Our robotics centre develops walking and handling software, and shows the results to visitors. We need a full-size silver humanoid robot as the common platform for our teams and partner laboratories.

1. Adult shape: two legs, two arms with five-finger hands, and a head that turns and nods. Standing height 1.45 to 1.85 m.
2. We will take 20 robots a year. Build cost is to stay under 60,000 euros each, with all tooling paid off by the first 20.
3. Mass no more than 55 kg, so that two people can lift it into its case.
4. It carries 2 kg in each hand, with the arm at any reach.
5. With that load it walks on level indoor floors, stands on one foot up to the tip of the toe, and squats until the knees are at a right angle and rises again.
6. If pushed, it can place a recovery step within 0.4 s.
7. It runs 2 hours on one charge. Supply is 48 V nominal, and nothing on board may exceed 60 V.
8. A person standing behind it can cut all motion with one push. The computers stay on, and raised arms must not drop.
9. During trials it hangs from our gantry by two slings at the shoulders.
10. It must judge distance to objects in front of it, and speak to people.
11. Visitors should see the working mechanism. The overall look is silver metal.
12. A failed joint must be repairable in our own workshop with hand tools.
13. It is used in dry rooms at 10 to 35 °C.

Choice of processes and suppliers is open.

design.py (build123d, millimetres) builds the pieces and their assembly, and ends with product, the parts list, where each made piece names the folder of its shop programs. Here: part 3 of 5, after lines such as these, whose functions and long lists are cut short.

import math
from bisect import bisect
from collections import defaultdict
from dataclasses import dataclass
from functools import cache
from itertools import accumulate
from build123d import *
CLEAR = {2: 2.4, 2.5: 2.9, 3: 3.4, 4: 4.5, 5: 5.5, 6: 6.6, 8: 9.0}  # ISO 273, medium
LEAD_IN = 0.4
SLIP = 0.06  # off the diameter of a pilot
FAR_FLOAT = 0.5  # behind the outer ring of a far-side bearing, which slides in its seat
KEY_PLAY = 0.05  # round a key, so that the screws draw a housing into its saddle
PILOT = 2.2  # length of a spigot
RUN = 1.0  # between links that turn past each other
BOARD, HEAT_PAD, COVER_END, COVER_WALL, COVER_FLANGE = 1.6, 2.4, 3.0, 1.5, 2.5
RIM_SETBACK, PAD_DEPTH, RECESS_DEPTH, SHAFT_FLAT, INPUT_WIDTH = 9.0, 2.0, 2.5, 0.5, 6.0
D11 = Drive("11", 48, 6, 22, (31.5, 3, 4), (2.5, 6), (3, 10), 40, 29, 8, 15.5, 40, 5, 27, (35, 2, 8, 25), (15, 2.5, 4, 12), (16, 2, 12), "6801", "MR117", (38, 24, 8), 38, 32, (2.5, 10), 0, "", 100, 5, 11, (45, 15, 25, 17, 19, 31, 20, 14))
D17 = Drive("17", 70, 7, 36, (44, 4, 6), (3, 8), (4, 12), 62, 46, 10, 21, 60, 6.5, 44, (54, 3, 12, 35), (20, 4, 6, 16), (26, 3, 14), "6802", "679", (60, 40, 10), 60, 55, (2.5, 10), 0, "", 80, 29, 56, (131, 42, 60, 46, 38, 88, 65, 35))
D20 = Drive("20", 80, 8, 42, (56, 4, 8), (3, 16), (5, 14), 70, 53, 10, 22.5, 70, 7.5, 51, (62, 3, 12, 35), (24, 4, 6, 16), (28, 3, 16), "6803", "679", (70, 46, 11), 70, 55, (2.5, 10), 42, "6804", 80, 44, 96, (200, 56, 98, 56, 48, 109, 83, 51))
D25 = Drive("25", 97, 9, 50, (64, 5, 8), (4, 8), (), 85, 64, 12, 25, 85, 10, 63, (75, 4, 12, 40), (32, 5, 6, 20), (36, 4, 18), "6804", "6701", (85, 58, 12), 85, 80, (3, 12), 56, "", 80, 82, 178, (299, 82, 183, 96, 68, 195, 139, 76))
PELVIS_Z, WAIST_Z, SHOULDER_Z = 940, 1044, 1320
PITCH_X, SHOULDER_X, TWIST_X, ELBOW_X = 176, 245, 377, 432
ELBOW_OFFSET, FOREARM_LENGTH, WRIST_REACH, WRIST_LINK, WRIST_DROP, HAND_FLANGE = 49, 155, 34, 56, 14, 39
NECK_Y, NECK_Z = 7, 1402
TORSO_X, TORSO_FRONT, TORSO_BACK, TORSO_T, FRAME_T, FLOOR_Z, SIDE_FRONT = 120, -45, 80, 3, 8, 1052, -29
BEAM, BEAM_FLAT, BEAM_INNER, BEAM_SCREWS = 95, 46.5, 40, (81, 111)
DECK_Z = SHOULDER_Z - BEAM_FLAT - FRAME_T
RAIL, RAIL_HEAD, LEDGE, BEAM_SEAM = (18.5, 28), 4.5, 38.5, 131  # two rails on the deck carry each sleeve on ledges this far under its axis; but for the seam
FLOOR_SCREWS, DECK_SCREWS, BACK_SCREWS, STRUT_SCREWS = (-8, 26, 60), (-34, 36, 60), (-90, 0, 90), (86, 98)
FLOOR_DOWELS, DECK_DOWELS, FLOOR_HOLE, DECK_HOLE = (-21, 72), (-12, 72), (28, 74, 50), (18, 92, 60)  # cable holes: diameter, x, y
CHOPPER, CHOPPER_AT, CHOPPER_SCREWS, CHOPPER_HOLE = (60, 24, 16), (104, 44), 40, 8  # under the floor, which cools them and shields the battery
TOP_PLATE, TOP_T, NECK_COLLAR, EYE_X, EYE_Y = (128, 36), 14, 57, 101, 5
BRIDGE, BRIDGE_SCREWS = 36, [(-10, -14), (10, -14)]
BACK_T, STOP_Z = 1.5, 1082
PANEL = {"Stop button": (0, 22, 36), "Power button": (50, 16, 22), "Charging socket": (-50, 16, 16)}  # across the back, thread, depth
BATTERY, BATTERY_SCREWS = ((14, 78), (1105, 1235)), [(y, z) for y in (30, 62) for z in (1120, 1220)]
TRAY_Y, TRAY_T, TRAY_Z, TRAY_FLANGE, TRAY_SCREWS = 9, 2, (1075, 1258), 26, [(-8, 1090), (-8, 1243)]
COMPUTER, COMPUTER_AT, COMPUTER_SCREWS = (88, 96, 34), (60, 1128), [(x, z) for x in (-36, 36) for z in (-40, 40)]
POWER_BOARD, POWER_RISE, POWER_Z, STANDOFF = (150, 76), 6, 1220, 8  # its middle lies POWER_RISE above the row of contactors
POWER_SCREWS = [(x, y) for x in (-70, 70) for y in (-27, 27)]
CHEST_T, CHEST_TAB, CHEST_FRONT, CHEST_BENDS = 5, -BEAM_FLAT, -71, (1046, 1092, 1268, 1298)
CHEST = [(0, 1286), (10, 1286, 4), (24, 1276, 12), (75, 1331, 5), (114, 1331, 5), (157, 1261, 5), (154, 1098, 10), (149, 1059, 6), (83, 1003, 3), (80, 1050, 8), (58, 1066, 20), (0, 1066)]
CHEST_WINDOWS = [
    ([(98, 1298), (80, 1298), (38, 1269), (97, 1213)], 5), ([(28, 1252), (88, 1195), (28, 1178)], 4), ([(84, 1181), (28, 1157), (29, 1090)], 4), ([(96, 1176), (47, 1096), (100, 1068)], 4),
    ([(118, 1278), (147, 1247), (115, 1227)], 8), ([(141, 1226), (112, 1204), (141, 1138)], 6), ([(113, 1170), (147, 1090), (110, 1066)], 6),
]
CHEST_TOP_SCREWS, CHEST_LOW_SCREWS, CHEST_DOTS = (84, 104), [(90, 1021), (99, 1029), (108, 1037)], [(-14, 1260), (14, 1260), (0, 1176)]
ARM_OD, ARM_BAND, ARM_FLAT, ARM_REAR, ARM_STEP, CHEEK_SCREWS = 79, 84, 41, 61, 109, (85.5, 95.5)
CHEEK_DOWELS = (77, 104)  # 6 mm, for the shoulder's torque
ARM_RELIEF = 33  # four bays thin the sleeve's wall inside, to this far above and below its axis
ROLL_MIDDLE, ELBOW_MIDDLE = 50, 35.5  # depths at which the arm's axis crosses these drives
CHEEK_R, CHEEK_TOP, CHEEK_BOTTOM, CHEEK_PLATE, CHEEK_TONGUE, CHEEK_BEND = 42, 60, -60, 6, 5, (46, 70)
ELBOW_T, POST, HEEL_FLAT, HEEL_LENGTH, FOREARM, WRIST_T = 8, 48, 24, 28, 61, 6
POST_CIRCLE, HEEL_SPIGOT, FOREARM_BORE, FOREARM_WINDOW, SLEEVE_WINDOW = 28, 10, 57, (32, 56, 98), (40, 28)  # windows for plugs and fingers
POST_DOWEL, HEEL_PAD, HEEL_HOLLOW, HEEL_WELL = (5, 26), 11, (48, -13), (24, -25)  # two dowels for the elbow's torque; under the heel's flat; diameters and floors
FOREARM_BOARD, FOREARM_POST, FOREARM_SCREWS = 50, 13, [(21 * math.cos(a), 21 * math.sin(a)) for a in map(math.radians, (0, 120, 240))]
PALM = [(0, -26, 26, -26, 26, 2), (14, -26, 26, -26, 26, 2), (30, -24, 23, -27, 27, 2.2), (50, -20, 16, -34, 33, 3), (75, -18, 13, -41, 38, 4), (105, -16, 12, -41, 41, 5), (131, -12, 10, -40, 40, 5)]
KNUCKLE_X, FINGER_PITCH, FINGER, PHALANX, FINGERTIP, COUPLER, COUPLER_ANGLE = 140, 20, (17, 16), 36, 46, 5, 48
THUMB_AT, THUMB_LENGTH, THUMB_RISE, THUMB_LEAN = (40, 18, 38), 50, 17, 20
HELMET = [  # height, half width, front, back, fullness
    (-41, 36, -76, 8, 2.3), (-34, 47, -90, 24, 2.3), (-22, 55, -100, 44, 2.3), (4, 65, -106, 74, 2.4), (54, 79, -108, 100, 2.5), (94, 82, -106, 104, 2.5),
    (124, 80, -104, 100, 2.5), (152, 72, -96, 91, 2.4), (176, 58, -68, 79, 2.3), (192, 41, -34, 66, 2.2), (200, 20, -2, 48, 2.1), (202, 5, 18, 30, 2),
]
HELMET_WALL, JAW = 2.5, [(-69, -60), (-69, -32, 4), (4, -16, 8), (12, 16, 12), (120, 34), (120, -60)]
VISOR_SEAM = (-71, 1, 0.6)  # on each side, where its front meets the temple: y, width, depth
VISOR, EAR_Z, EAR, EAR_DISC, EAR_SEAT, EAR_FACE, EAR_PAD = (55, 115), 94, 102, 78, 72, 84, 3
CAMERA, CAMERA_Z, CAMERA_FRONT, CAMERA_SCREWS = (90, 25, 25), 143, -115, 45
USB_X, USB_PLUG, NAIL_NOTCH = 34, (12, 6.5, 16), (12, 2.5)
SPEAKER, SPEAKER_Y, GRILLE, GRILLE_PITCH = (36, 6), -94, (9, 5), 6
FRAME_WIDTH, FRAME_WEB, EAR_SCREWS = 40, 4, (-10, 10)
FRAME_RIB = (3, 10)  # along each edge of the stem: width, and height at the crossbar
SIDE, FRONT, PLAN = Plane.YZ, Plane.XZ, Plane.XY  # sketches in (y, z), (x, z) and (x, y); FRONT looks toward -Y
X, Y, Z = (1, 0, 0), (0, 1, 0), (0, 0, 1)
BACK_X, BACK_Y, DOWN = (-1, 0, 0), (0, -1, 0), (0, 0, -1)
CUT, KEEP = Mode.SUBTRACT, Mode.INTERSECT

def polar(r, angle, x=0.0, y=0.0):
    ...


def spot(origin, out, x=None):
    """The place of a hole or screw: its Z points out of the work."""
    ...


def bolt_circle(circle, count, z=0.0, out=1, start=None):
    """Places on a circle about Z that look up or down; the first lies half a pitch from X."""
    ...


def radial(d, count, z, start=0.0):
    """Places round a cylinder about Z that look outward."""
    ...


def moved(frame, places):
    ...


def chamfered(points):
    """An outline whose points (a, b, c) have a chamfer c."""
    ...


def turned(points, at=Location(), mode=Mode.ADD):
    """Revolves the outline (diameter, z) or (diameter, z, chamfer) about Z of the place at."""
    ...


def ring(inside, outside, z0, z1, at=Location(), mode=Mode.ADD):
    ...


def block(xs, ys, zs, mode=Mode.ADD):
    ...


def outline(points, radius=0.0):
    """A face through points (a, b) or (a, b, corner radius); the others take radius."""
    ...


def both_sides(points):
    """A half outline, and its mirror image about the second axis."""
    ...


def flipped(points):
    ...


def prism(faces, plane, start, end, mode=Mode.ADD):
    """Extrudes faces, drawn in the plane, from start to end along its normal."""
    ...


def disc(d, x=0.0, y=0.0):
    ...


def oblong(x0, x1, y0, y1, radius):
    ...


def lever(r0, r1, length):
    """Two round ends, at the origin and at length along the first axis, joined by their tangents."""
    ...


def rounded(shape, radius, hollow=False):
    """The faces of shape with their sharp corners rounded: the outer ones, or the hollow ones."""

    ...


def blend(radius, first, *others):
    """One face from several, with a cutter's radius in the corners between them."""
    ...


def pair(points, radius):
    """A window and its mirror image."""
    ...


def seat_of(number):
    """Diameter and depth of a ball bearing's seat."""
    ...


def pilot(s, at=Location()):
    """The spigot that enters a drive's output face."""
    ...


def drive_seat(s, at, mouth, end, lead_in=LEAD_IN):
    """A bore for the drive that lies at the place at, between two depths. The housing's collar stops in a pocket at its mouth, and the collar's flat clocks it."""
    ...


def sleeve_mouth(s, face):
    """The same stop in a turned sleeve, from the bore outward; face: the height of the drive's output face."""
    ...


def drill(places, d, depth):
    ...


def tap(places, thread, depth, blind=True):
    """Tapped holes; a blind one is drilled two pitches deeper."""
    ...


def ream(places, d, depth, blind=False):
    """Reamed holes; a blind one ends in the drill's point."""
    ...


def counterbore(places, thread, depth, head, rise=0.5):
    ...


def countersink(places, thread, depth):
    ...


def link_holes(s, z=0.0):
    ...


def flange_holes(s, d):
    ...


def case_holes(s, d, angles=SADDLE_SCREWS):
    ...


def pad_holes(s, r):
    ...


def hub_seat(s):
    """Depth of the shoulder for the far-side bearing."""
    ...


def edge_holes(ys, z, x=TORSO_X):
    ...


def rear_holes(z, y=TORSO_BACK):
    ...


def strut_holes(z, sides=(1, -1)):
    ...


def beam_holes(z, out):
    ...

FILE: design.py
def rail_holes(z):
    return [spot((side * x, way * sum(RAIL) / 2, z), DOWN) for side in (1, -1) for x in BEAM_SCREWS for way in (1, -1)]


def cable_holes(d, x, y):
    return [disc(d, side * x, y) for side in (1, -1)]


FLOOR_UP = FLOOR_Z - WAIST_Z


def floor_cradle(side):
    return spot((side * FLOOR_HOLE[1], 8, FLOOR_UP + FRAME_T), Z, Y)


FLOOR_BORE = D25.recess - 6


def make_torso_floor():
    """z = 0 lies on the waist's output. Its wings are whole, for they take the arms' pitch torque in torsion."""
    top, middle = FLOOR_UP + FRAME_T, FLOOR_UP + FRAME_T / 2
    with BuildPart() as floor:
        prism(outline(both_sides([(28, TORSO_FRONT - 2, 20), (56, SIDE_FRONT, 20), (TORSO_X, SIDE_FRONT), (TORSO_X, TORSO_BACK)])), PLAN, FLOOR_UP, top)
        ring(0, 84, 0, FLOOR_UP)
        pilot(D25)
        windows = cable_holes(*FLOOR_HOLE) + [oblong(-26, 26, 48, 69, 5.5)]
        prism(windows, PLAN, FLOOR_UP, top, CUT)
        ring(0, FLOOR_BORE, -PILOT, top, mode=CUT)
        counterbore(link_holes(D25, top), 5, top + 1, top - 6)
        drill(strut_holes(top), CLEAR[4], FRAME_T + 1)
        drill(bolt_circle(D25.link[0], D25.link[2], top, start=0), 11, top + 1)
        for at in map(chopper_place, (1, -1)):
            drill(moved(at, chopper_holes(-FRAME_T)), CLEAR[3], FRAME_T + 1)
            drill([at * spot((0, 0, -FRAME_T), DOWN)], CHOPPER_HOLE, FRAME_T + 1)
        tap([floor_cradle(side) for side in (1, -1)], 3, FRAME_T + 1, False)
        tap(edge_holes(FLOOR_SCREWS, middle), 4, 8.2)
        ream(edge_holes(FLOOR_DOWELS, middle), 4, 10, True)
        tap(rear_holes(middle), 3, 6)
    return floor.part


def make_chest_strut():
    """z = 0 lies under the floor, y = 0 in its middle."""
    with BuildPart() as strut:
        prism(outline([(80, 0), (116, 0), (116, -16, 3), (90, -39, 3), (80, -39, 3)]), FRONT, -5, 5)
        tap([spot((x, 0, 0), Z) for x in STRUT_SCREWS], 4, 9.2)
        tap([spot((x, -5, z - FLOOR_Z), BACK_Y) for x, z in CHEST_LOW_SCREWS], 4, 11, False)
    return strut.part


def side_screws():
    """(y, height, thread) of the screws in a side plate."""
    frame = [(y, FLOOR_Z + FRAME_T / 2, 4) for y in FLOOR_SCREWS] + [(y, DECK_Z + FRAME_T / 2, 4) for y in DECK_SCREWS]
    return frame + [(y, z, 4) for y, z in BATTERY_SCREWS] + [(y, z, 3) for y, z in TRAY_SCREWS]


def side_dowels():
    """(y, height above the floor) of the dowels in a side plate."""
    return [(y, FRAME_T / 2) for y in FLOOR_DOWELS] + [(y, DECK_Z + FRAME_T / 2 - FLOOR_Z) for y in DECK_DOWELS]


def make_torso_side():
    """Flat, in (y, height above the floor)."""
    top = DECK_Z + FRAME_T - FLOOR_Z
    with BuildPart() as side:
        with BuildSketch():
            add(outline([(SIDE_FRONT, -3), (TORSO_BACK, -3), (TORSO_BACK, top), (TORSO_FRONT, top), (TORSO_FRONT, 18)], 2))
            add([disc(FRAME_T + 2 * TORSO_T, y, top - FRAME_T / 2) for y in DECK_SCREWS])  # lobes round the deck's screws
            add([disc(CLEAR[d], y, z - FLOOR_Z) for y, z, d in side_screws()] + [oblong(18, 44, 82, 154, 6), oblong(-36, -22, 40, 186, 6)], mode=CUT)
        extrude(amount=TORSO_T)
        ream([Pos(y, z, TORSO_T) for y, z in side_dowels()], 4, TORSO_T + 1)
    return side.part


def make_torso_back():
    """Flat, in (x, height above the floor), with vents behind the battery and holes for the two buttons and the charging socket."""
    top, half = DECK_Z + FRAME_T - FLOOR_Z, TORSO_X + TORSO_T
    with BuildPart() as back:
        with BuildSketch():
            add(oblong(-half, half, 0, top, 3))
            add([disc(CLEAR[3], x, z) for x in BACK_SCREWS for z in (FRAME_T / 2, top - FRAME_T / 2)] + [disc(d + 0.3, x, STOP_Z - FLOOR_Z) for x, d, _ in PANEL.values()], mode=CUT)
            with Locations((0, 128)), GridLocations(14, 78, 15, 2):
                SlotOverall(68, 8, rotation=90, mode=CUT)
        extrude(amount=BACK_T)
    return back.part


def rail_outline(grow=0.0):
    """One rail of the deck, in (x, y); with grow, the ledge that it enters, which runs out sideways."""
    return oblong(BEAM_SCREWS[0] - 4.5 - grow, BEAM_SCREWS[1] + 4.5 + grow, RAIL[0] - grow, RAIL[1] + 60 * grow, 4.2)


def make_torso_deck():
    """Its ends are whole, for they hand the arms' pitch torque from the rails to the side plates."""
    top = FRAME_T + BEAM_FLAT - LEDGE
    with BuildPart() as deck:
        prism(oblong(-TORSO_X, TORSO_X, -40, TORSO_BACK, 0), PLAN, 0, FRAME_T)
        prism(pair([(4, 12), (66, 12), (66, 70), (4, 70)], 5.5) + pair([(22, -32), (66, -32), (66, 4), (22, 4)], 5.5) + cable_holes(*DECK_HOLE), PLAN, 0, FRAME_T, CUT)
        for side in (1, -1):
            for way in (1, -1):
                prism(Pos((side - 1) * sum(BEAM_SCREWS) / 2, (way - 1) * sum(RAIL) / 2) * rail_outline(), PLAN, FRAME_T, top)
        counterbore(rail_holes(0), 4, top + 1, RAIL_HEAD)
        drill([spot((x, y, 0), DOWN) for x, y in BRIDGE_SCREWS], CLEAR[3], FRAME_T + 1)
        tap(edge_holes(DECK_SCREWS, FRAME_T / 2), 4, 8.2)
        ream(edge_holes(DECK_DOWELS, FRAME_T / 2), 4, 10, True)
        tap(rear_holes(FRAME_T / 2), 3, 6)
    return deck.part


def sleeve_relief():
    """Diameter and depths of the groove between the sleeve's mouth and the band that takes its screws."""
    return BEAM - 6, D20.rim_at + 6, PITCH_X - BEAM_SCREWS[1] - 7


def sleeve_outline():
    """Depths as on the shoulder pitch drive inside it."""
    (d, near, far), end, band, c = sleeve_relief(), BEAM_INNER - PITCH_X, BEAM_SCREWS[0] - 7 - PITCH_X, LEAD_IN
    inside = [(d + 2, end), (d + 2, band), (D20.od, band), (D20.od, -far), (d, -far), (d, -near), (D20.od, -near)]
    seam = [(d, BEAM_SEAM - PITCH_X + z) for d, z in ((BEAM, 1), (BEAM - 1, 1), (BEAM - 1, 0), (BEAM, 0))]
    return [*sleeve_mouth(D20, 0), (BEAM, -D20.front, c), *seam, (BEAM, end, c), *inside]


def make_shoulder_sleeve(side):
    """X points back, toward the window of the plugs; Y points up on the left, down on the right. The band inside is milled away between its screws."""
    width, length = SLEEVE_WINDOW
    below = Plane(origin=(0, 0, -PITCH_X), x_dir=Z, z_dir=(0, -side, 0))
    with BuildPart() as sleeve:
        turned(sleeve_outline())
        bays = [oblong(8, BEAM, -side * 28, side * BEAM, 0), oblong(-8, -BEAM, side * 8, side * BEAM, 0)]
        prism([face for bay in bays for face in rounded(disc(BEAM - 7) & bay, 8.5)], PLAN, BEAM_INNER - PITCH_X, -sleeve_relief()[2], CUT)
        for way, flat in ((side, BEAM_FLAT), (-side, BEAM_FLAT - 0.5)):
            block((-BEAM, BEAM), (way * flat, way * BEAM), (TOP_PLATE[0] + 1 - PITCH_X, -PITCH_X), CUT)
        tap([spot((0, side * BEAM_FLAT, x - PITCH_X), (0, side, 0)) for x in BEAM_SCREWS], 4, 7.5, False)
        prism([rail_outline(0.3), Pos(sum(BEAM_SCREWS), 0) * Rot(0, 0, 180) * rail_outline(0.3)], below, LEDGE, BEAM, CUT)
        tap([spot((way * sum(RAIL) / 2, -side * LEDGE, x - PITCH_X), (0, -side, 0)) for x in BEAM_SCREWS for way in (1, -1)], 4, 8, False)
        block((-BEAM_FLAT, -BEAM), (-BEAM, BEAM), (TOP_PLATE[0] + 1 - PITCH_X, -PITCH_X), CUT)
        tap([spot((-BEAM_FLAT, 0, x - PITCH_X), BACK_X) for x in CHEST_TOP_SCREWS], 4, 7.5, False)
        countersink(case_holes(D20, BEAM), 3, 9)
        prism(oblong(-width / 2, width / 2, -D20.socket_at - length / 2, -D20.socket_at + length / 2, 6.5), SIDE, 0, BEAM, CUT)
    return sleeve.part


def make_beam_bridge():
    """The curved front between the two sleeves; the origin lies on the shoulder axis."""
    with BuildPart() as bridge:
        shell = (disc(BEAM) - disc(BEAM - 5)) & oblong(-BEAM, -12, -BEAM_FLAT, BEAM_FLAT - 6, 0)
        foot = disc(BEAM) & oblong(-BEAM, -8, -BEAM_FLAT, -BEAM_FLAT + 9, 0)
        prism(blend(3.2, shell, foot, oblong(-20, -8, -BEAM_FLAT, -BEAM_FLAT + 5, 0)), SIDE, -BRIDGE / 2, BRIDGE / 2)
        tap([spot((x, y, -BEAM_FLAT), DOWN) for x, y in BRIDGE_SCREWS], 3, 9.5, False)
    return bridge.part


TOP_Z = SHOULDER_Z + BEAM_FLAT
NECK_FRAME = spot((0, NECK_Y, NECK_Z - TOP_Z), Z, Y)


def make_top_plate():
    x, y = TOP_PLATE
    with BuildPart() as plate:
        prism(outline(both_sides([(x - 12, -y, 6), (x, -y + 14, 6), (x, y - 14, 6), (x - 12, y, 6)])), PLAN, 0, TOP_T)
        ring(0, NECK_COLLAR, TOP_T, NECK_Z - TOP_Z - D11.front, Pos(0, NECK_Y))
        drive_seat(D11, NECK_FRAME, D11.front, NECK_Z - TOP_Z)
        for side in (1, -1):
            pocket = outline([(side * u, v) for u, v in ((33, -y + 3), (x - 14, -y + 3), (x - 4, -y + 15), (x - 4, -11), (74, -11), (74, 11), (x - 4, 11), (x - 4, y - 15), (x - 14, y - 3), (33, y - 3))], 4.2)
            prism(pocket, PLAN, 0, TOP_T - 2.5, CUT)
            tap([Pos(side * EYE_X, EYE_Y, TOP_T)], 6, TOP_T + 1, False)
        counterbore(beam_holes(TOP_T, 1), 4, TOP_T + 1, 4)
        countersink(moved(NECK_FRAME, case_holes(D11, NECK_COLLAR)), 2.5, 6)
    return plate.part


def tray_web():
    """The flat middle of the tray, in (x, height), with its holes."""
    half = TORSO_X - 2 * TRAY_T
    holes = [disc(CLEAR[3], side * COMPUTER_AT[0] + x, COMPUTER_AT[1] + z) for side in (1, -1) for x, z in COMPUTER_SCREWS] + [disc(4.2, x, POWER_Z + z) for x, z in POWER_SCREWS]
    windows = [oblong(side * 32, side * 88, COMPUTER_AT[1] - 42, COMPUTER_AT[1] + 44, 6) for side in (1, -1)] + [oblong(-60, 60, POWER_Z - 28, POWER_Z + 28, 6)]
    return oblong(-half, half, *TRAY_Z, 0) - (holes + windows + [oblong(side * 78, side * 110, POWER_Z - 28, POWER_Z + 32, 6) for side in (1, -1)])

def make_tray():
    x, t, front = TORSO_X, TRAY_T, TRAY_Y - TRAY_FLANGE
    with BuildPart() as tray:
        prism(tray_web(), FRONT, -TRAY_Y, -TRAY_Y + t)
        prism(pair([(x - 2 * t, TRAY_Y), (x, TRAY_Y, 2 * t), (x, front), (x - t, front), (x - t, TRAY_Y - t, t), (x - 2 * t, TRAY_Y - t)], 0), PLAN, *TRAY_Z)
        for y, z in TRAY_SCREWS:
            drill(edge_holes([y], z), 4.2, t + 1)
    return tray.part


def make_power_board():
    with BuildPart() as board:
        with BuildSketch():
            with Locations((0, POWER_RISE)):
                RectangleRounded(*POWER_BOARD, 3)
            with Locations(*POWER_SCREWS):
                Circle(1.6, mode=CUT)
        extrude(amount=BOARD)
    return board.part


def computer_holes(z=0):
    return [spot((x, y, z), DOWN) for x, y in COMPUTER_SCREWS]


def make_computer():
    """It lies on z = 0, with fins and a fan on top."""
    width, length, height = COMPUTER
    with BuildPart() as computer:
        prism(oblong(-width / 2, width / 2, -length / 2, length / 2, 4), PLAN, 0, height)
        prism([oblong(x - 2, x + 2, -length / 2, length / 2, 0) for x in range(-35, 36, 7)] + [disc(50)], PLAN, height - 14, height, CUT)
        prism([disc(20)] + [Rot(0, 0, a) * outline([(8, -2), (23, -2), (21, 9), (8, 3)]) for a in range(0, 360, 60)], PLAN, height - 14, height - 4)
        tap(computer_holes(), 3, 6, False)
    return computer.part


def battery_holes():
    return [hole for y, z in BATTERY_SCREWS for hole in edge_holes([y], z - BATTERY[1][0])]


def make_battery():
    ys, (low, high) = BATTERY
    with BuildPart() as battery:
        prism(oblong(*ys, 0, high - low, 6), SIDE, -TORSO_X, TORSO_X)
        tap(battery_holes(), 4, 8, False)
    return battery.part


def chopper_place(side):
    """In the frame of the torso's floor."""
    return spot((side * CHOPPER_AT[0], CHOPPER_AT[1], FLOOR_UP), DOWN, Y)


def chopper_holes(z=0.0):
    return [spot((way * CHOPPER_SCREWS / 2, 0, z), DOWN) for way in (1, -1)]


def make_chopper():
    """A finned case; it lies on the floor at z = 0, where its lead leaves it."""
    length, width, height = CHOPPER
    with BuildPart() as chopper:
        prism(oblong(-length / 2, length / 2, -width / 2, width / 2, 2), PLAN, 0, height)
        prism([oblong(way * x - 1, way * x + 1, -width, width, 0) for way in (1, -1) for x in (10, 15, 20, 25)], PLAN, height - 3, height, CUT)
        tap(chopper_holes(), 3, 7, False)
    return chopper.part


def make_panel_unit(name):
    """A mushroom button, a flat button or a socket; z = 0 is the face of the panel."""
    _, d, depth = PANEL[name]
    front = {
        "Stop button": [(29, 0), (29, 6), (20, 6), (20, 12), (38, 12), (38, 21, 4), (0, 21)],
        "Power button": [(18, 0), (18, 2, 0.8), (12, 2), (12, 1.5), (0, 1.5)],
        "Charging socket": [(19, 0), (19, 2), (16, 2), (16, 6), (13, 6), (13, -4), (0, -4)],
    }[name]
    with BuildPart() as unit:
        turned([(0, -depth), (d, -depth), (d, 0), *front])
    return unit.part


def make_ring_nut(d):
    with BuildPart() as nut:
        ring(d, d + 6, -4, 0)
    return nut.part


def chest_holes():
    top = [spot((side * x, CHEST_TAB - CHEST_T, SHOULDER_Z), BACK_Y) for side in (1, -1) for x in CHEST_TOP_SCREWS]
    return top, [spot((side * x, SIDE_FRONT - CHEST_T, z), BACK_Y) for side in (1, -1) for x, z in CHEST_LOW_SCREWS]


def make_chest_plate():
    inner = [(SIDE_FRONT, 990), *zip((SIDE_FRONT, CHEST_FRONT, CHEST_FRONT, CHEST_TAB), CHEST_BENDS), (CHEST_TAB, 1340)]
    outer = [(y - CHEST_T, z + drop) for (y, z), drop in zip(inner, (0, -2, -2, 2, 2, 0))]
    profile = [inner[0], *[(*p, r) for p, r in zip(inner[1:5], (8, 14, 30, 8))], inner[5], outer[5], *[(*p, r) for p, r in zip(outer[4:0:-1], (4, 35, 19, 4))], outer[0]]
    lattice = outline(both_sides(CHEST)) - [face for points, radius in CHEST_WINDOWS for face in pair(points, radius)]
    with BuildPart() as plate:
        prism(outline(profile), SIDE, -170, 170)
        prism(lattice, FRONT, 0, 100, KEEP)
        drill([hole for holes in chest_holes() for hole in holes], CLEAR[4], CHEST_T + 1)
        prism([disc(2.5, *at) for at in CHEST_DOTS], FRONT, 0, 100, CUT)
    return plate.part


# ---------------------------------------------------------------- arms
KNUCKLES = {"Shoulder": (D20, D20, BEAM, SHOULDER_X - PITCH_X), "Elbow": (D17, D17, ARM_OD, ELBOW_X - TWIST_X), "Wrist": (D11, D11, FOREARM, WRIST_REACH)}
KNUCKLE_FLOOR, CABLE_HOLES = 5, {"Shoulder": (16, 16, 90), "Wrist": (6.5, 3.5, 0)}  # diameter, height, angle
MIDDLES = {"Shoulder": (ROLL_MIDDLE, -1), "Elbow": (ELBOW_MIDDLE, 1), "Wrist": (D11.pad_at, 1)}  # and the way along X that the carried output faces
HORN_POCKETS = {"Shoulder": 15, "Elbow": 13}  # from the middle to the pockets that the carried drive covers


def carried(kind, turn=1):
    """The drive that a knuckle carries, in the frame of the output that turns the knuckle: its axis lies along X, and its flat faces the knuckle."""
    middle, way = MIDDLES[kind]
    return spot((turn * way * middle, 0, KNUCKLES[kind][3]), (turn * way, 0, 0), DOWN)


def knuckle_outline(kind):
    driver, s, od, reach = KNUCKLES[kind]
    c, tip, floor = LEAD_IN, s.od - 5, reach - s.pad_r - KNUCKLE_FLOOR
    end = reach - round(math.sqrt((s.od / 2) ** 2 - (tip / 2 - 1.5) ** 2))
    return [(driver.flange_d, -driver.flange, c), (od, -driver.flange, c), (od, 2), (tip, end), (0, end), (0, floor), (driver.flange_d - 3, floor), (driver.flange_d - 3, 0), (driver.flange_d, 0)]


def knuckle_screws(kind):
    s = KNUCKLES[kind][1]
    return moved(carried(kind), pad_holes(s, s.pad_r + KNUCKLE_FLOOR))


def key_middle(kind):
    middle, facing = MIDDLES[kind]
    return facing * (middle - KNUCKLES[kind][1].pad_at)


def make_knuckle(kind):
    """A cone on one drive's output, with a saddle and a key for the next drive's housing."""
    driver, s, od, reach = KNUCKLES[kind]
    key, saddle = (s.motor_at - s.wall_at) / 2 - KEY_PLAY, disc(s.od, 0, reach)
    with BuildPart() as knuckle:
        turned(knuckle_outline(kind))
        (middle, facing), pad = MIDDLES[kind], key_middle(kind)
        for way in (1, -1):
            prism(saddle, SIDE, pad + way * key, way * od, CUT)
            if way == facing or kind == "Wrist":
                prism(disc(s.collar + 1, 0, reach), SIDE, way * (middle - s.stop_at - 0.5), way * od, CUT)
        prism(saddle & oblong(-od, od, reach - s.pad_r - KEY_PLAY, reach, 0), SIDE, pad - key, pad + key, CUT)
        if kind in HORN_POCKETS:
            prism(rounded(disc(s.od - 10) - oblong(-od, od, -HORN_POCKETS[kind], HORN_POCKETS[kind], 0), 4.2), PLAN, reach - s.pad_r - KNUCKLE_FLOOR / 2, reach, CUT)
        drill(knuckle_screws(kind), CLEAR[s.pad[0]], KNUCKLE_FLOOR + 1)
        if kind in CABLE_HOLES:
            drill(radial(od, 2, *CABLE_HOLES[kind][1:]), CABLE_HOLES[kind][0], (od - driver.flange_d) / 2 + 3.5)
        countersink(flange_holes(driver, od), driver.rim[0], (od - driver.flange_d) / 2 + 1)
    return knuckle.part


def cheek_holes(way, z, places=CHEEK_SCREWS):
    return [spot((x, 0, way * z), (0, 0, way)) for x in places]


def make_shoulder_cheek(way):
    """way: 1 the upper cheek, with the far-side bearing; -1 the lower, on the output. The origin is the shoulder's centre."""
    face = CHEEK_TOP if way > 0 else -CHEEK_BOTTOM
    (x0, x1), back, tongue, end = CHEEK_BEND, face - CHEEK_PLATE, ARM_FLAT + CHEEK_TONGUE, ARM_STEP + 2
    profile = [(-CHEEK_R, face), (x0 + 3, face, 14), (x1 + 1, tongue, 8.5), (end, tongue), (end, ARM_FLAT), (x1 - 3, ARM_FLAT, 10), (x0 + 2, back, 8.5), (-CHEEK_R, back)]
    with BuildPart() as cheek:
        prism(outline([(p[0], way * p[1], *p[2:]) for p in profile]), FRONT, -CHEEK_R, CHEEK_R)
        prism(lever(CHEEK_R, 16, end - 16), PLAN, -80, 80, KEEP)
        if way > 0:
            seat, width = seat_of(D20.hub)
            low, stop = D20.length - ROLL_MIDDLE + RUN, hub_seat(D20) - ROLL_MIDDLE + width + FAR_FLOAT
            ring(0, D20.cover + 6, low, back)
            ring(seat + 6, D20.cover + 1, low, face - 2.5, mode=CUT)
            turned([(0, low), (seat + 2 * LEAD_IN, low), (seat, low + LEAD_IN), (seat, stop), (seat - 3, stop), (seat - 3, face), (0, face)], mode=CUT)
        else:
            output = spot((0, 0, -ROLL_MIDDLE), DOWN, X)
            ring(0, D20.flange_d, -back, -ROLL_MIDDLE)
            pilot(D20, output)
            ring(0, D20.flange_d - 6, -face, -ROLL_MIDDLE - 5, mode=CUT)
            ring(0, D20.recess - 6, -face, 0, mode=CUT)
            drill(moved(output, link_holes(D20, 5)), CLEAR[4], 6)
        countersink(cheek_holes(way, tongue), 4, CHEEK_TONGUE + 1)
        ream(cheek_holes(way, tongue, CHEEK_DOWELS), 6, CHEEK_TONGUE + 1)
    return cheek.part


def arm_sleeve_outline():
    step, c = SHOULDER_X + ARM_STEP - TWIST_X, LEAD_IN
    return [*sleeve_mouth(D17, 0), (ARM_OD, -D17.front, c), (ARM_OD, step), (ARM_BAND, step, 1), (ARM_BAND, -ARM_REAR, 1), (D17.od, -ARM_REAR, c)]


def make_arm_sleeve():
    """Depths as on the twist drive inside it; X points up."""
    with BuildPart() as sleeve:
        turned(arm_sleeve_outline())
        bays = [rounded(disc(ARM_BAND - 5) & oblong(way * 4, way * ARM_RELIEF, side, side * ARM_BAND, 0), 8.5)[0] for way in (1, -1) for side in (1, -1)]
        prism(bays, PLAN, -ARM_REAR, SHOULDER_X + ARM_STEP - TWIST_X - 3, CUT)
        for way in (1, -1):
            block((way * ARM_FLAT, way * ARM_BAND), (-ARM_BAND, ARM_BAND), (0, -ARM_BAND), CUT)
            screws, dowels = ([spot((way * ARM_FLAT, 0, SHOULDER_X + x - TWIST_X), (way, 0, 0)) for x in places] for places in (CHEEK_SCREWS, CHEEK_DOWELS))
            tap(screws, 4, 7, False)
            ream(dowels, 6, 7)
        countersink(case_holes(D17, ARM_OD), 3, 6)
    return sleeve.part


POST_AT = ELBOW_OFFSET * math.sqrt(2)
POST_HEIGHT = ELBOW_MIDDLE - HEEL_FLAT
HEEL_CRADLE = spot((-FOREARM / 2, 0, HEEL_LENGTH / 2), BACK_X, Z)


def post_holes(z):
    return moved(Pos(POST_AT, 0), bolt_circle(POST_CIRCLE, 4, z, start=0))


def post_dowels(z):
    """Each arm uses the two that lie along its forearm."""
    return moved(Pos(POST_AT, 0), bolt_circle(POST_CIRCLE, 4, z))


def make_elbow_link():
    with BuildPart() as link:
        prism(lever(D17.flange_d / 2 - 1, POST / 2 + 1, POST_AT), PLAN, 0, ELBOW_T)
        pilot(D17)
        ring(0, POST, -POST_HEIGHT, 0, Pos(POST_AT, 0))
        ring(0, D17.recess - 6, -PILOT, ELBOW_T - 2, mode=CUT)
        ring(0, POST_CIRCLE - 10, -POST_HEIGHT, ELBOW_T - 2, Pos(POST_AT, 0), CUT)
        countersink(link_holes(D17, ELBOW_T), 4, ELBOW_T + 1)
        countersink(post_holes(ELBOW_T), 5, ELBOW_T + POST_HEIGHT + 1)
        ream(post_dowels(ELBOW_T), POST_DOWEL[0], ELBOW_T + POST_HEIGHT + 1)
    return link.part


def heel_outline():
    """The heel without its dome, which closes it below z = 0."""
    end, spigot = HEEL_LENGTH + HEEL_SPIGOT, FOREARM_BORE - SLIP
    return [(FOREARM, 0), (FOREARM, HEEL_LENGTH), (spigot, HEEL_LENGTH), (spigot, end, LEAD_IN), (spigot - 8, end), (spigot - 8, HEEL_LENGTH - 2), (HEEL_WELL[0], HEEL_LENGTH - 2), HEEL_WELL, (0, HEEL_WELL[1])]


def spigot_holes(d):
    return radial(d, 6, HEEL_LENGTH + HEEL_SPIGOT / 2, 30)


def forearm_posts(z):
    return [Pos(x, y, HEEL_LENGTH - 2 + z) for x, y in FOREARM_SCREWS]


def make_forearm_board():
    """It carries the wrist's fuse and the hand's converter."""
    with BuildPart() as board:
        with BuildSketch():
            Circle(FOREARM_BOARD / 2)
            with Locations(*FOREARM_SCREWS):
                Circle(1.1, mode=CUT)
        extrude(amount=BOARD)
    return board.part


def make_forearm_heel():
    """The round end of the forearm: Z runs toward the hand, X points up."""
    with BuildPart() as heel:
        with BuildSketch(FRONT):
            with BuildLine():
                Polyline(*chamfered([(p[0] / 2, *p[1:]) for p in heel_outline()]), (0, -FOREARM / 2))
                RadiusArc((0, -FOREARM / 2), (FOREARM / 2, 0), -FOREARM / 2)
            make_face()
        revolve(axis=Axis.Z)
        block((HEEL_FLAT, FOREARM), (-FOREARM, FOREARM), (-FOREARM, HEEL_LENGTH - 2), CUT)
        bosses = [oblong(HEEL_FLAT - HEEL_PAD, FOREARM, -FOREARM, FOREARM, 0), *[disc(8, *at) for at in FOREARM_SCREWS]]
        prism(rounded(disc(HEEL_HOLLOW[0]) - bosses, 6.2), PLAN, HEEL_HOLLOW[1], HEEL_LENGTH, CUT)
        tap([spot((HEEL_FLAT, *polar(POST_CIRCLE / 2, a)), X) for a in range(45, 360, 90)], 5, HEEL_PAD + 0.5, False)
        ream([spot((HEEL_FLAT, 0, way * POST_CIRCLE / 2), X) for way in (1, -1)], POST_DOWEL[0], 7.5, True)
        tap(spigot_holes(FOREARM_BORE - SLIP), 2.5, 4.6, False)
        tap(forearm_posts(0), 2, 4)
        tap([HEEL_CRADLE], 3, (FOREARM - HEEL_HOLLOW[0]) / 2 + 0.5, False)
    return heel.part


FOREARM_DRIVE = Pos(0, 0, FOREARM_LENGTH) * Rot(0, 0, 180)


def forearm_outline():
    front, land, c = FOREARM_LENGTH - D11.front, FOREARM_LENGTH - D11.rim_at - 6, LEAD_IN
    return [(FOREARM_BORE, HEEL_LENGTH, c), (FOREARM, HEEL_LENGTH), (FOREARM, front, c), *sleeve_mouth(D11, FOREARM_LENGTH)[::-1], (D11.od, land), (FOREARM_BORE, land)]


def make_forearm_tube():
    with BuildPart() as tube:
        turned(forearm_outline())
        countersink(spigot_holes(FOREARM), 2.5, 3)
        countersink(moved(FOREARM_DRIVE, case_holes(D11, FOREARM)), 2.5, 8)
        prism(oblong(-FOREARM_WINDOW[0] / 2, FOREARM_WINDOW[0] / 2, *FOREARM_WINDOW[1:], 6.5), SIDE, -FOREARM, 0, CUT)
    return tube.part


WRIST_AXIS = WRIST_DROP - D11.pad_at  # along the wrist pitch output, which points down
WRIST_PLATE = WRIST_AXIS + D11.od / 2


def deviation_drive(way):
    return spot((WRIST_LINK, way * D11.pad_at, WRIST_AXIS), (0, way, 0), Z)


def make_wrist_link():
    key, bottom = (D11.motor_at - D11.wall_at) / 2 - KEY_PLAY, WRIST_PLATE + WRIST_T
    with BuildPart() as link:
        prism(lever(D11.flange_d / 2, 11, WRIST_LINK), PLAN, WRIST_PLATE, bottom)
        ring(0, D11.flange_d, 0, WRIST_PLATE)
        pilot(D11)
        block((WRIST_LINK - 9, WRIST_LINK + 9), (-key, key), (WRIST_PLATE - PAD_DEPTH, WRIST_PLATE))
        ring(0, D11.flange_d - 6, 5, bottom, mode=CUT)
        ring(0, D11.recess - 6, -PILOT, bottom, mode=CUT)
        drill(link_holes(D11, 5), CLEAR[3], 6)
        countersink(moved(deviation_drive(1), pad_holes(D11, D11.od / 2 + WRIST_T)), 3, WRIST_T + PAD_DEPTH + 1)
    return link.part


HAND_FACE = spot((HAND_FLANGE, 0, -D11.pad_at), BACK_X, Z)


def make_hand_bracket():
    """On the output of the deviation drive; X runs toward the hand."""
    r = D11.flange_d / 2 - 1
    with BuildPart() as bracket:
        prism(outline([(-r, -r, r), (HAND_FLANGE, -r), (HAND_FLANGE, r), (-r, r, r)]), PLAN, 0, WRIST_T)
        prism(outline(both_sides([(r, 0), (r, -D11.pad_at - r, r)])), SIDE, HAND_FLANGE - WRIST_T, HAND_FLANGE)
        pilot(D11)
        ring(0, D11.recess - 6, -PILOT, WRIST_T, mode=CUT)
        ring(0, D11.recess - 4, 0, WRIST_T, HAND_FACE, CUT)
        countersink(link_holes(D11, WRIST_T), 3, WRIST_T + 1)
        countersink(moved(HAND_FACE, link_holes(D11, WRIST_T)), 3, WRIST_T + 1)
    return bracket.part


# ---------------------------------------------------------------- lofted bodies
def section(x, y0, y1, z0, z1, n):
    """The outline across X at x. n: 2 an ellipse, 3 full, 6 nearly square."""
    y, mid, half, edges = (y0 + y1) / 2, (z0 + z1) / 2, (y1 - y0) / 2, []
    for high in (z1 - mid, z0 - mid):
        turns = [k * math.pi / 400 for k in range(401)]
        fine = [Vector(x, y + half * math.copysign(abs(math.cos(t)) ** (2 / n), math.cos(t)), mid + high * (abs(math.sin(t)) ** (2 / n) if 0 < k < 400 else 0)) for k, t in enumerate(turns)]
        run = [0, *accumulate((b - a).length for a, b in zip(fine, fine[1:]))]
        spots = [(bisect(run, s := run[-1] * k / 12) - 1, s) for k in range(1, 12)]
        points = [fine[0], *(fine[i] + (fine[i + 1] - fine[i]) * ((s - run[i]) / (run[i + 1] - run[i])) for i, s in spots), fine[-1]]
        ways = [Vector(0, 0, way * high).normalized() * (run[-1] / 12) for way in (1, -1)]
        edges.append(Edge.make_spline(points, ways, parameters=list(range(13)), scale=False))
    return Wire(edges)


def even(rows, count):
    """Rows at even steps, on curves that pass through the given ones and never overshoot them."""
    steps = [math.hypot(b[0] - a[0], max(abs(v - u) for u, v in zip(a[1:5], b[1:5]))) for a, b in zip(rows, rows[1:])]
    rates = [[(v - u) / h for u, v in zip(a, b)] for a, b, h in zip(rows, rows[1:], steps)]
    slopes = [rates[0], *([2 * p * q / (p + q) if p * q > 0 else 0 for p, q in zip(a, b)] for a, b in zip(rates, rates[1:])), rates[-1]]
    out = []
    for i in range(count):
        s, k = i * sum(steps) / (count - 1), 0
        while k < len(steps) - 1 and s > steps[k]:
            s, k = s - steps[k], k + 1
        t, h = s / steps[k], steps[k]
        out.append([(1 + 2 * t) * (1 - t) ** 2 * a + t * (1 - t) ** 2 * h * p + t * t * (3 - 2 * t) * b + t * t * (t - 1) * h * q for a, b, p, q in zip(rows[k], rows[k + 1], slopes[k], slopes[k + 1])])
    return out


def lofted(rows, count, at=PLAN):
    """A smooth solid along X through rows (x, y0, y1, z0, z1, n)."""
    return Solid.make_loft([at * section(*row) for row in even(rows, count)])


# ---------------------------------------------------------------- bought hand: X runs toward the fingers, the right palm faces +Y, the thumb stands up
TONGUE, JOINT_GAP, COUPLER_PIN = 5, 9, 2
FINGER_HEIGHTS = [FINGER_PITCH * (1.5 - k) for k in range(4)]


def tongue(reach, at=Location()):
    """The slotted tongue of a finger joint, from the pin to reach along X."""
    r = FINGER[1] / 2 - 0.5
    for way in (1, -1):
        prism(Rot(0, 0, 0 if reach > 0 else 180) * lever(r, r - 1, abs(reach)), Plane(at), way * 1, way * TONGUE)


def make_palm(side):
    with BuildPart() as palm:
        add(lofted(PALM, 14))
        for z in FINGER_HEIGHTS:
            tongue(-JOINT_GAP - 8, Pos(KNUCKLE_X, 0, z))
        x, y, z = THUMB_AT
        prism(blend(1, disc(12, y, z), outline([(y - 4, z + 3), (y + 3, z - 4), (2, 16), (-6, 22)])), SIDE, x - 16, x - 10.2)
        prism(outline([(50, -38), (126, -38), (126, 36), (86, 36), (70, 14), (50, 14)], 5), FRONT, -9, -30, CUT)
        prism(disc(13, 20), FRONT, 24, 30, CUT)
        prism([oblong(KNUCKLE_X - 24, KNUCKLE_X - 17, z - 5, z + 5, 2) for z in FINGER_HEIGHTS], FRONT, 12, 30, CUT)
        tap(moved(spot((0, 0, 0), BACK_X, Z), link_holes(D11)), 3, 7, False)
        if side > 0:
            mirror(about=FRONT, mode=Mode.REPLACE)
    return palm.part


def make_palm_pad(side):
    with BuildPart() as pad:
        prism(outline([(50, -38), (126, -38), (126, 36), (86, 36), (70, 14), (50, 14)], 5), FRONT, 9 * side, 17 * side)
        fillet(pad.faces().sort_by(Axis.Y)[0 if side > 0 else -1].edges(), 3)
    return pad.part


def finger_section(grow=0.0):
    return oblong(-FINGER[1] / 2 - grow, FINGER[1] / 2 + grow, -FINGER[0] / 2 - grow, FINGER[0] / 2 + grow, 4)


def make_phalanx():
    """The first segment: a fork at each end, and a slot for the coupler. It bends toward +Y."""
    r = FINGER[1] / 2
    with BuildPart() as phalanx:
        prism(oblong(-r, PHALANX + r, -r, r, r), PLAN, -FINGER[0] / 2, FINGER[0] / 2)
        prism(finger_section(), SIDE, -r, PHALANX + r, KEEP)
        for x0, x1 in ((-r, JOINT_GAP), (PHALANX - JOINT_GAP, PHALANX + r)):
            block((x0, x1), (-r, r), (-TONGUE - 0.2, TONGUE + 0.2), CUT)
        block((0, PHALANX), (-r + 1, r), (-1, 1), CUT)
        block((JOINT_GAP, PHALANX - JOINT_GAP), (r - 4, r), (-FINGER[0], FINGER[0]), CUT)
    return phalanx.part


def make_finger_pad():
    r = FINGER[1] / 2
    with BuildPart() as pad:
        prism(finger_section() & oblong(r - 4, r, -20, 20, 0), SIDE, JOINT_GAP, PHALANX - JOINT_GAP)
        block((0, PHALANX), (0, r - 1), (-1, 1), CUT)
    return pad.part


def make_end_phalanx():
    with BuildPart() as phalanx:
        tongue(JOINT_GAP + 2)
        prism(finger_section(), SIDE, JOINT_GAP, 20)
        prism(disc(COUPLER_PIN + 0.06, *polar(COUPLER, COUPLER_ANGLE)), PLAN, -TONGUE, TONGUE, CUT)
    return phalanx.part


def make_fingertip():
    with BuildPart() as tip:
        add(lofted([(20, -8, 8, -8.4, 8.4, 3), (32, -7, 8, -8, 8, 2.6), (41, -4, 7, -6.5, 6.5, 2.2), (FINGERTIP, 0, 4, -2, 2, 2)], 8))
    return tip.part


def coupler_pins(bend):
    """The coupler's pin in the palm, and its pin in the second segment, for a bend of the first; and the bend of the second."""
    fixed, joint = polar(COUPLER, -COUPLER_ANGLE), polar(PHALANX, bend)
    length, span = math.dist(fixed, polar(COUPLER, COUPLER_ANGLE, PHALANX)), math.dist(fixed, joint)
    angle = math.atan2(fixed[1] - joint[1], fixed[0] - joint[0]) - math.acos((span**2 + COUPLER**2 - length**2) / (2 * span * COUPLER))
    return fixed, polar(COUPLER, math.degrees(angle), *joint), math.degrees(angle) - COUPLER_ANGLE


def make_coupler():
    length = math.dist(*coupler_pins(0)[:2])
    with BuildPart() as coupler:
        prism(oblong(-1.5, length + 1.5, -1.5, 1.5, 1.5), PLAN, -0.9, 0.9)
        prism(disc(COUPLER_PIN, length), PLAN, -TONGUE + 1, TONGUE - 1)
    return coupler.part


THUMB_JOINT = Pos(THUMB_LENGTH, -THUMB_RISE, 0) * Rot(0, 0, -THUMB_LEAN)


def make_thumb_base():
    """It swings about X, and the thumb bends toward +Y."""
    with BuildPart() as base:
        add(lofted([(-10, -6, 6, -6, 6, 2), (6, -14, 6, -9, 9, 2.5), (22, -22, 4, -11, 11, 3), (THUMB_LENGTH - JOINT_GAP - 4, -25, -3, -10, 10, 3)], 8))
        tongue(-JOINT_GAP - 8, THUMB_JOINT)
    return base.part


# ---------------------------------------------------------------- head; the origin lies on the neck's pitch axis
UPRIGHT = Plane(origin=(0, 0, 0), x_dir=Z, z_dir=Y)
HEAD_OUTPUT = spot((D11.pad_at, 0, 0), X, Z)
EAR_INSIDE = EAR_SEAT - EAR_PAD
MAGNET, MAGNET_AT = (6, 3), EAR_SEAT + 2 + 0.55 * 4  # two in each ear disc cling to the heads of the helmet's screws


@cache
def skull(wall=0.0):
    """The outside of the helmet, or what lies that far inside it."""
    rows = []
    for k, (z, half, front, back, n) in enumerate(HELMET):
        a, b = HELMET[max(k - 1, 0)], HELMET[min(k + 1, len(HELMET) - 1)]
        lean = [math.atan2(b[i] - a[i], b[0] - a[0]) for i in (1, 2, 3)]
        steps = [wall * math.cos(v) for v in lean]
        rows.append((z + wall * math.sin(lean[0]) * (1.1 if k else 1.6), -half + steps[0], half - steps[0], front + steps[1], back - steps[2], n))
    return lofted(rows, 26, UPRIGHT)


def ear(side):
    return spot((0, 0, EAR_Z), (side, 0, 0), Y)


def ear_holes(x):
    return [spot((side * x, y, EAR_Z), (side, 0, 0)) for side in (1, -1) for y in EAR_SCREWS]


def camera_outline(grow):
    return oblong(-CAMERA[0] / 2 - grow, CAMERA[0] / 2 + grow, CAMERA_Z - CAMERA[1] / 2 - grow, CAMERA_Z + CAMERA[1] / 2 + grow, CAMERA[1] / 2 + grow - 0.5)


def camera_holes(y):
    return [spot((side * CAMERA_SCREWS / 2, y, CAMERA_Z), Y) for side in (1, -1)]


def visor_window():
    with BuildPart() as window:
        prism(oblong(-130, 0, *VISOR, 0) - disc(EAR, 0, EAR_Z), SIDE, -100, 100)
    return window.part


@cache
def helmet(front):
    """One half of the shell, with the seats of the ears."""
    with BuildPart() as room:
        add(skull(HELMET_WALL))
        for side in (1, -1):
            ring(0, EAR + 8, EAR_INSIDE, 100, ear(side), CUT)
        if front:
            prism(camera_outline(3), FRONT, -CAMERA_FRONT - CAMERA[2] - 3, 130, CUT)
            prism([oblong(x - 1.4, x + 1.4, -14, 14, 0) for x in (-2.5 * GRILLE_PITCH, 2.5 * GRILLE_PITCH)], FRONT, -SPEAKER_Y, 130, CUT)
    with BuildPart() as shell:
        add(skull())
        if front:
            loft([FRONT.offset(-y) * camera_outline(grow) for y, grow in ((CAMERA_FRONT, 2.5), (CAMERA_FRONT + 12, 6), (CAMERA_FRONT + 30, 10), (CAMERA_FRONT + 62, 12))])
        add(room.part, mode=CUT)
        block((-100, 100), (0, 130) if front else (-130, 0), (-60, 220), CUT)
        prism(outline(JAW), SIDE, -100, 100, CUT)
        for side in (1, -1):
            ring(0, EAR, EAR_SEAT, 100, ear(side), CUT)
        drill(ear_holes(EAR_SEAT), CLEAR[4], EAR_PAD + 1)
    return shell.part


def make_helmet_front():
    columns, rows = GRILLE
    with BuildPart() as front:
        add(helmet(True))
        add(visor_window(), mode=CUT)
        prism(camera_outline(0.3), FRONT, -CAMERA_FRONT - CAMERA[2], 130, CUT)
        drill(camera_holes(CAMERA_FRONT + CAMERA[2] + 3), CLEAR[3], 4)
        wall, (width, height, _) = -CAMERA_FRONT - CAMERA[2], USB_PLUG  # open for the plug, and between the screws for the camera's heat
        prism([Pos(USB_X, CAMERA_Z) * oblong(-width / 2 - 1, width / 2 + 1, -height / 2 - 1.5, height / 2 + 1.5, 2), Pos(0, CAMERA_Z) * oblong(-16, 16, -9, 9, 3)], FRONT, wall - 4, wall + 1, CUT)
        dots = [(GRILLE_PITCH * (i - (columns - 1) / 2), GRILLE_PITCH * (k - (rows - 1) / 2)) for i in range(columns) for k in range(rows)]
        prism([disc(2, x, z) for x, z in dots], FRONT, -SPEAKER_Y, 130, CUT)
    return front.part


def make_helmet_back():
    with BuildPart() as back:
        add(helmet(False))
    return back.part


def make_visor():
    y, width, depth = VISOR_SEAM
    with BuildPart() as seams:
        block((-100, 100), (y - width / 2, y + width / 2), (VISOR[0] - 5, VISOR[1] + 5))
        add(skull(depth), mode=CUT)
    with BuildPart() as visor:
        add(skull())
        add(skull(HELMET_WALL), mode=CUT)
        add(visor_window(), mode=KEEP)
        add(seams.part, mode=CUT)
    return visor.part


def make_ear_bezel():
    with BuildPart() as bezel:
        turned([(0, EAR_SEAT), (EAR - 0.4, EAR_SEAT), (EAR - 0.4, EAR_FACE - 4), (EAR - 8, EAR_FACE), (EAR_DISC + 0.4, EAR_FACE), (EAR_DISC + 0.4, EAR_SEAT + 2), (0, EAR_SEAT + 2)])
        drill([Pos(y, 0, EAR_SEAT + 2) for y in EAR_SCREWS], CLEAR[4], 3)
        prism(oblong(0, EAR_DISC / 2 + NAIL_NOTCH[1], -NAIL_NOTCH[0] / 2, NAIL_NOTCH[0] / 2, 1), PLAN, EAR_FACE - 4, EAR_FACE, CUT)  # behind the disc, for a nail
    return bezel.part


def make_ear_disc():
    with BuildPart() as cover:
        turned([(EAR_DISC - 4, EAR_SEAT + 2), (EAR_DISC, EAR_SEAT + 2), (EAR_DISC, EAR_FACE + 1.5, 1.2), (0, EAR_FACE + 1.5), (0, EAR_FACE - 0.5), (EAR_DISC - 4, EAR_FACE - 0.5)])
        block((EAR_DISC / 2 - 1, EAR_DISC), (-NAIL_NOTCH[0] / 2, NAIL_NOTCH[0] / 2), (EAR_FACE - 3.5, EAR_FACE - 1), CUT)  # the nail's ledge
        for y in EAR_SCREWS:
            ring(0, MAGNET[0] + 4, MAGNET_AT + 0.4, EAR_FACE - 0.5, Pos(y, 0))
            ring(0, MAGNET[0] + 0.3, MAGNET_AT, MAGNET_AT + MAGNET[1], Pos(y, 0), CUT)
    return cover.part


def make_head_frame():
    x, half, top, pad = D11.pad_at, FRAME_WIDTH / 2, EAR_Z + 6, EAR_INSIDE - 8
    left = [(-EAR_INSIDE, top), (-EAR_INSIDE, top - 12), (-pad, top - 12), (-pad, top - 3, 5.5)]
    stem = [(x, top - 3, 5.5), (x, -half), (x + FRAME_WEB, -half), (x + FRAME_WEB, 0, 20), (x + FRAME_WEB + FRAME_RIB[1], top - 3, 5.5)]
    with BuildPart() as frame:
        prism(outline(left + stem + flipped(left)[::-1]), FRONT, -half, half)
        prism(outline(both_sides([(half, top), (half, -half, half)])), SIDE, -EAR_INSIDE, EAR_INSIDE, KEEP)
        prism(oblong(FRAME_RIB[0] - half, half - FRAME_RIB[0], -FRAME_WIDTH, top - 13, 10.5), SIDE, x + FRAME_WEB, pad, CUT)
        drill(moved(HEAD_OUTPUT, link_holes(D11, FRAME_WEB)), CLEAR[3], FRAME_WEB + 1)
        drill([HEAD_OUTPUT * Pos(0, 0, FRAME_WEB)], 12, FRAME_WEB + 1)
        tap(ear_holes(EAR_INSIDE), 4, 12, False)
    return frame.part


def make_camera():
    """Depth camera: two imagers, a projector and a colour camera behind a dark front."""
    back = CAMERA_FRONT + CAMERA[2]
    with BuildPart() as camera:
        prism(camera_outline(0), FRONT, -back, -CAMERA_FRONT)
        prism([disc(d, x, CAMERA_Z) for x, d in ((-32, 11), (-16, 8), (2, 10), (32, 11))], FRONT, -CAMERA_FRONT - 1, -CAMERA_FRONT, CUT)
        tap(camera_holes(back), 3, 5.5, False)
        prism(Pos(USB_X, CAMERA_Z) * usb_tongue(), FRONT, -back, 6.5 - back, CUT)
    return camera.part


def usb_tongue():
    """USB Type-C."""
    return oblong(-4.15, 4.15, -1.25, 1.25, 1.2)


def make_usb_plug():
    """y = 0 lies on the camera's back."""
    width, height, length = USB_PLUG
    with BuildPart() as plug:
        prism(usb_tongue(), FRONT, 0, 6.5)
        prism(oblong(-width / 2, width / 2, -height / 2, height / 2, 2), FRONT, 0, -length)
    return plug.part


def make_speaker():
    d, depth = SPEAKER
    with BuildPart() as speaker:
        turned([(0, 1.5), (d - 6, 0.5), (d - 6, 0), (d, 0), (d, 2), (18, 3), (18, depth), (0, depth)])
    return speaker.part


# ---------------------------------------------------------------- the robot as built: pieces, places, joints and the order of assembly
AL6061, AL7075, STEEL = "aluminium 6061-T6", "aluminium 7075-T6", "alloy steel 42CrMo4"
pieces, makers, places = {}, {}, defaultdict(list)
bodies, joins, joints, couples, loops, drives, cables = defaultdict(list), [], [], [], [], [], []
sockets, modules, covers, clips, cradles, plugs = {}, {}, {}, {}, {}, {}


def made(name, maker, *sizes, material=AL6061, finish="aluminium", **more):
    pieces[name], makers[name] = {"folder": name.lower().replace(" ", "_"), "material": material, "finish": finish, **more}, (maker, sizes)


def bought(name, what, maker, *sizes, **more):
    pieces[name], makers[name] = {"bought": what, **more}, (maker, sizes)


def point(frame, *at):
    return [round(v, 4) for v in (frame * Pos(*at)).position]


def way(frame, direction):
    return [round(v, 6) for v in (frame * Pos(*direction)).position - frame.position]


def copy(piece, at, body):
    places[piece].append(at)
    bodies[body].append(f"{piece}-{len(places[piece])}")
    return bodies[body][-1]


def copies(piece):
    maker, sizes = makers[piece]
    shape = maker(*sizes)
    return [at * shape for at in places[piece]]
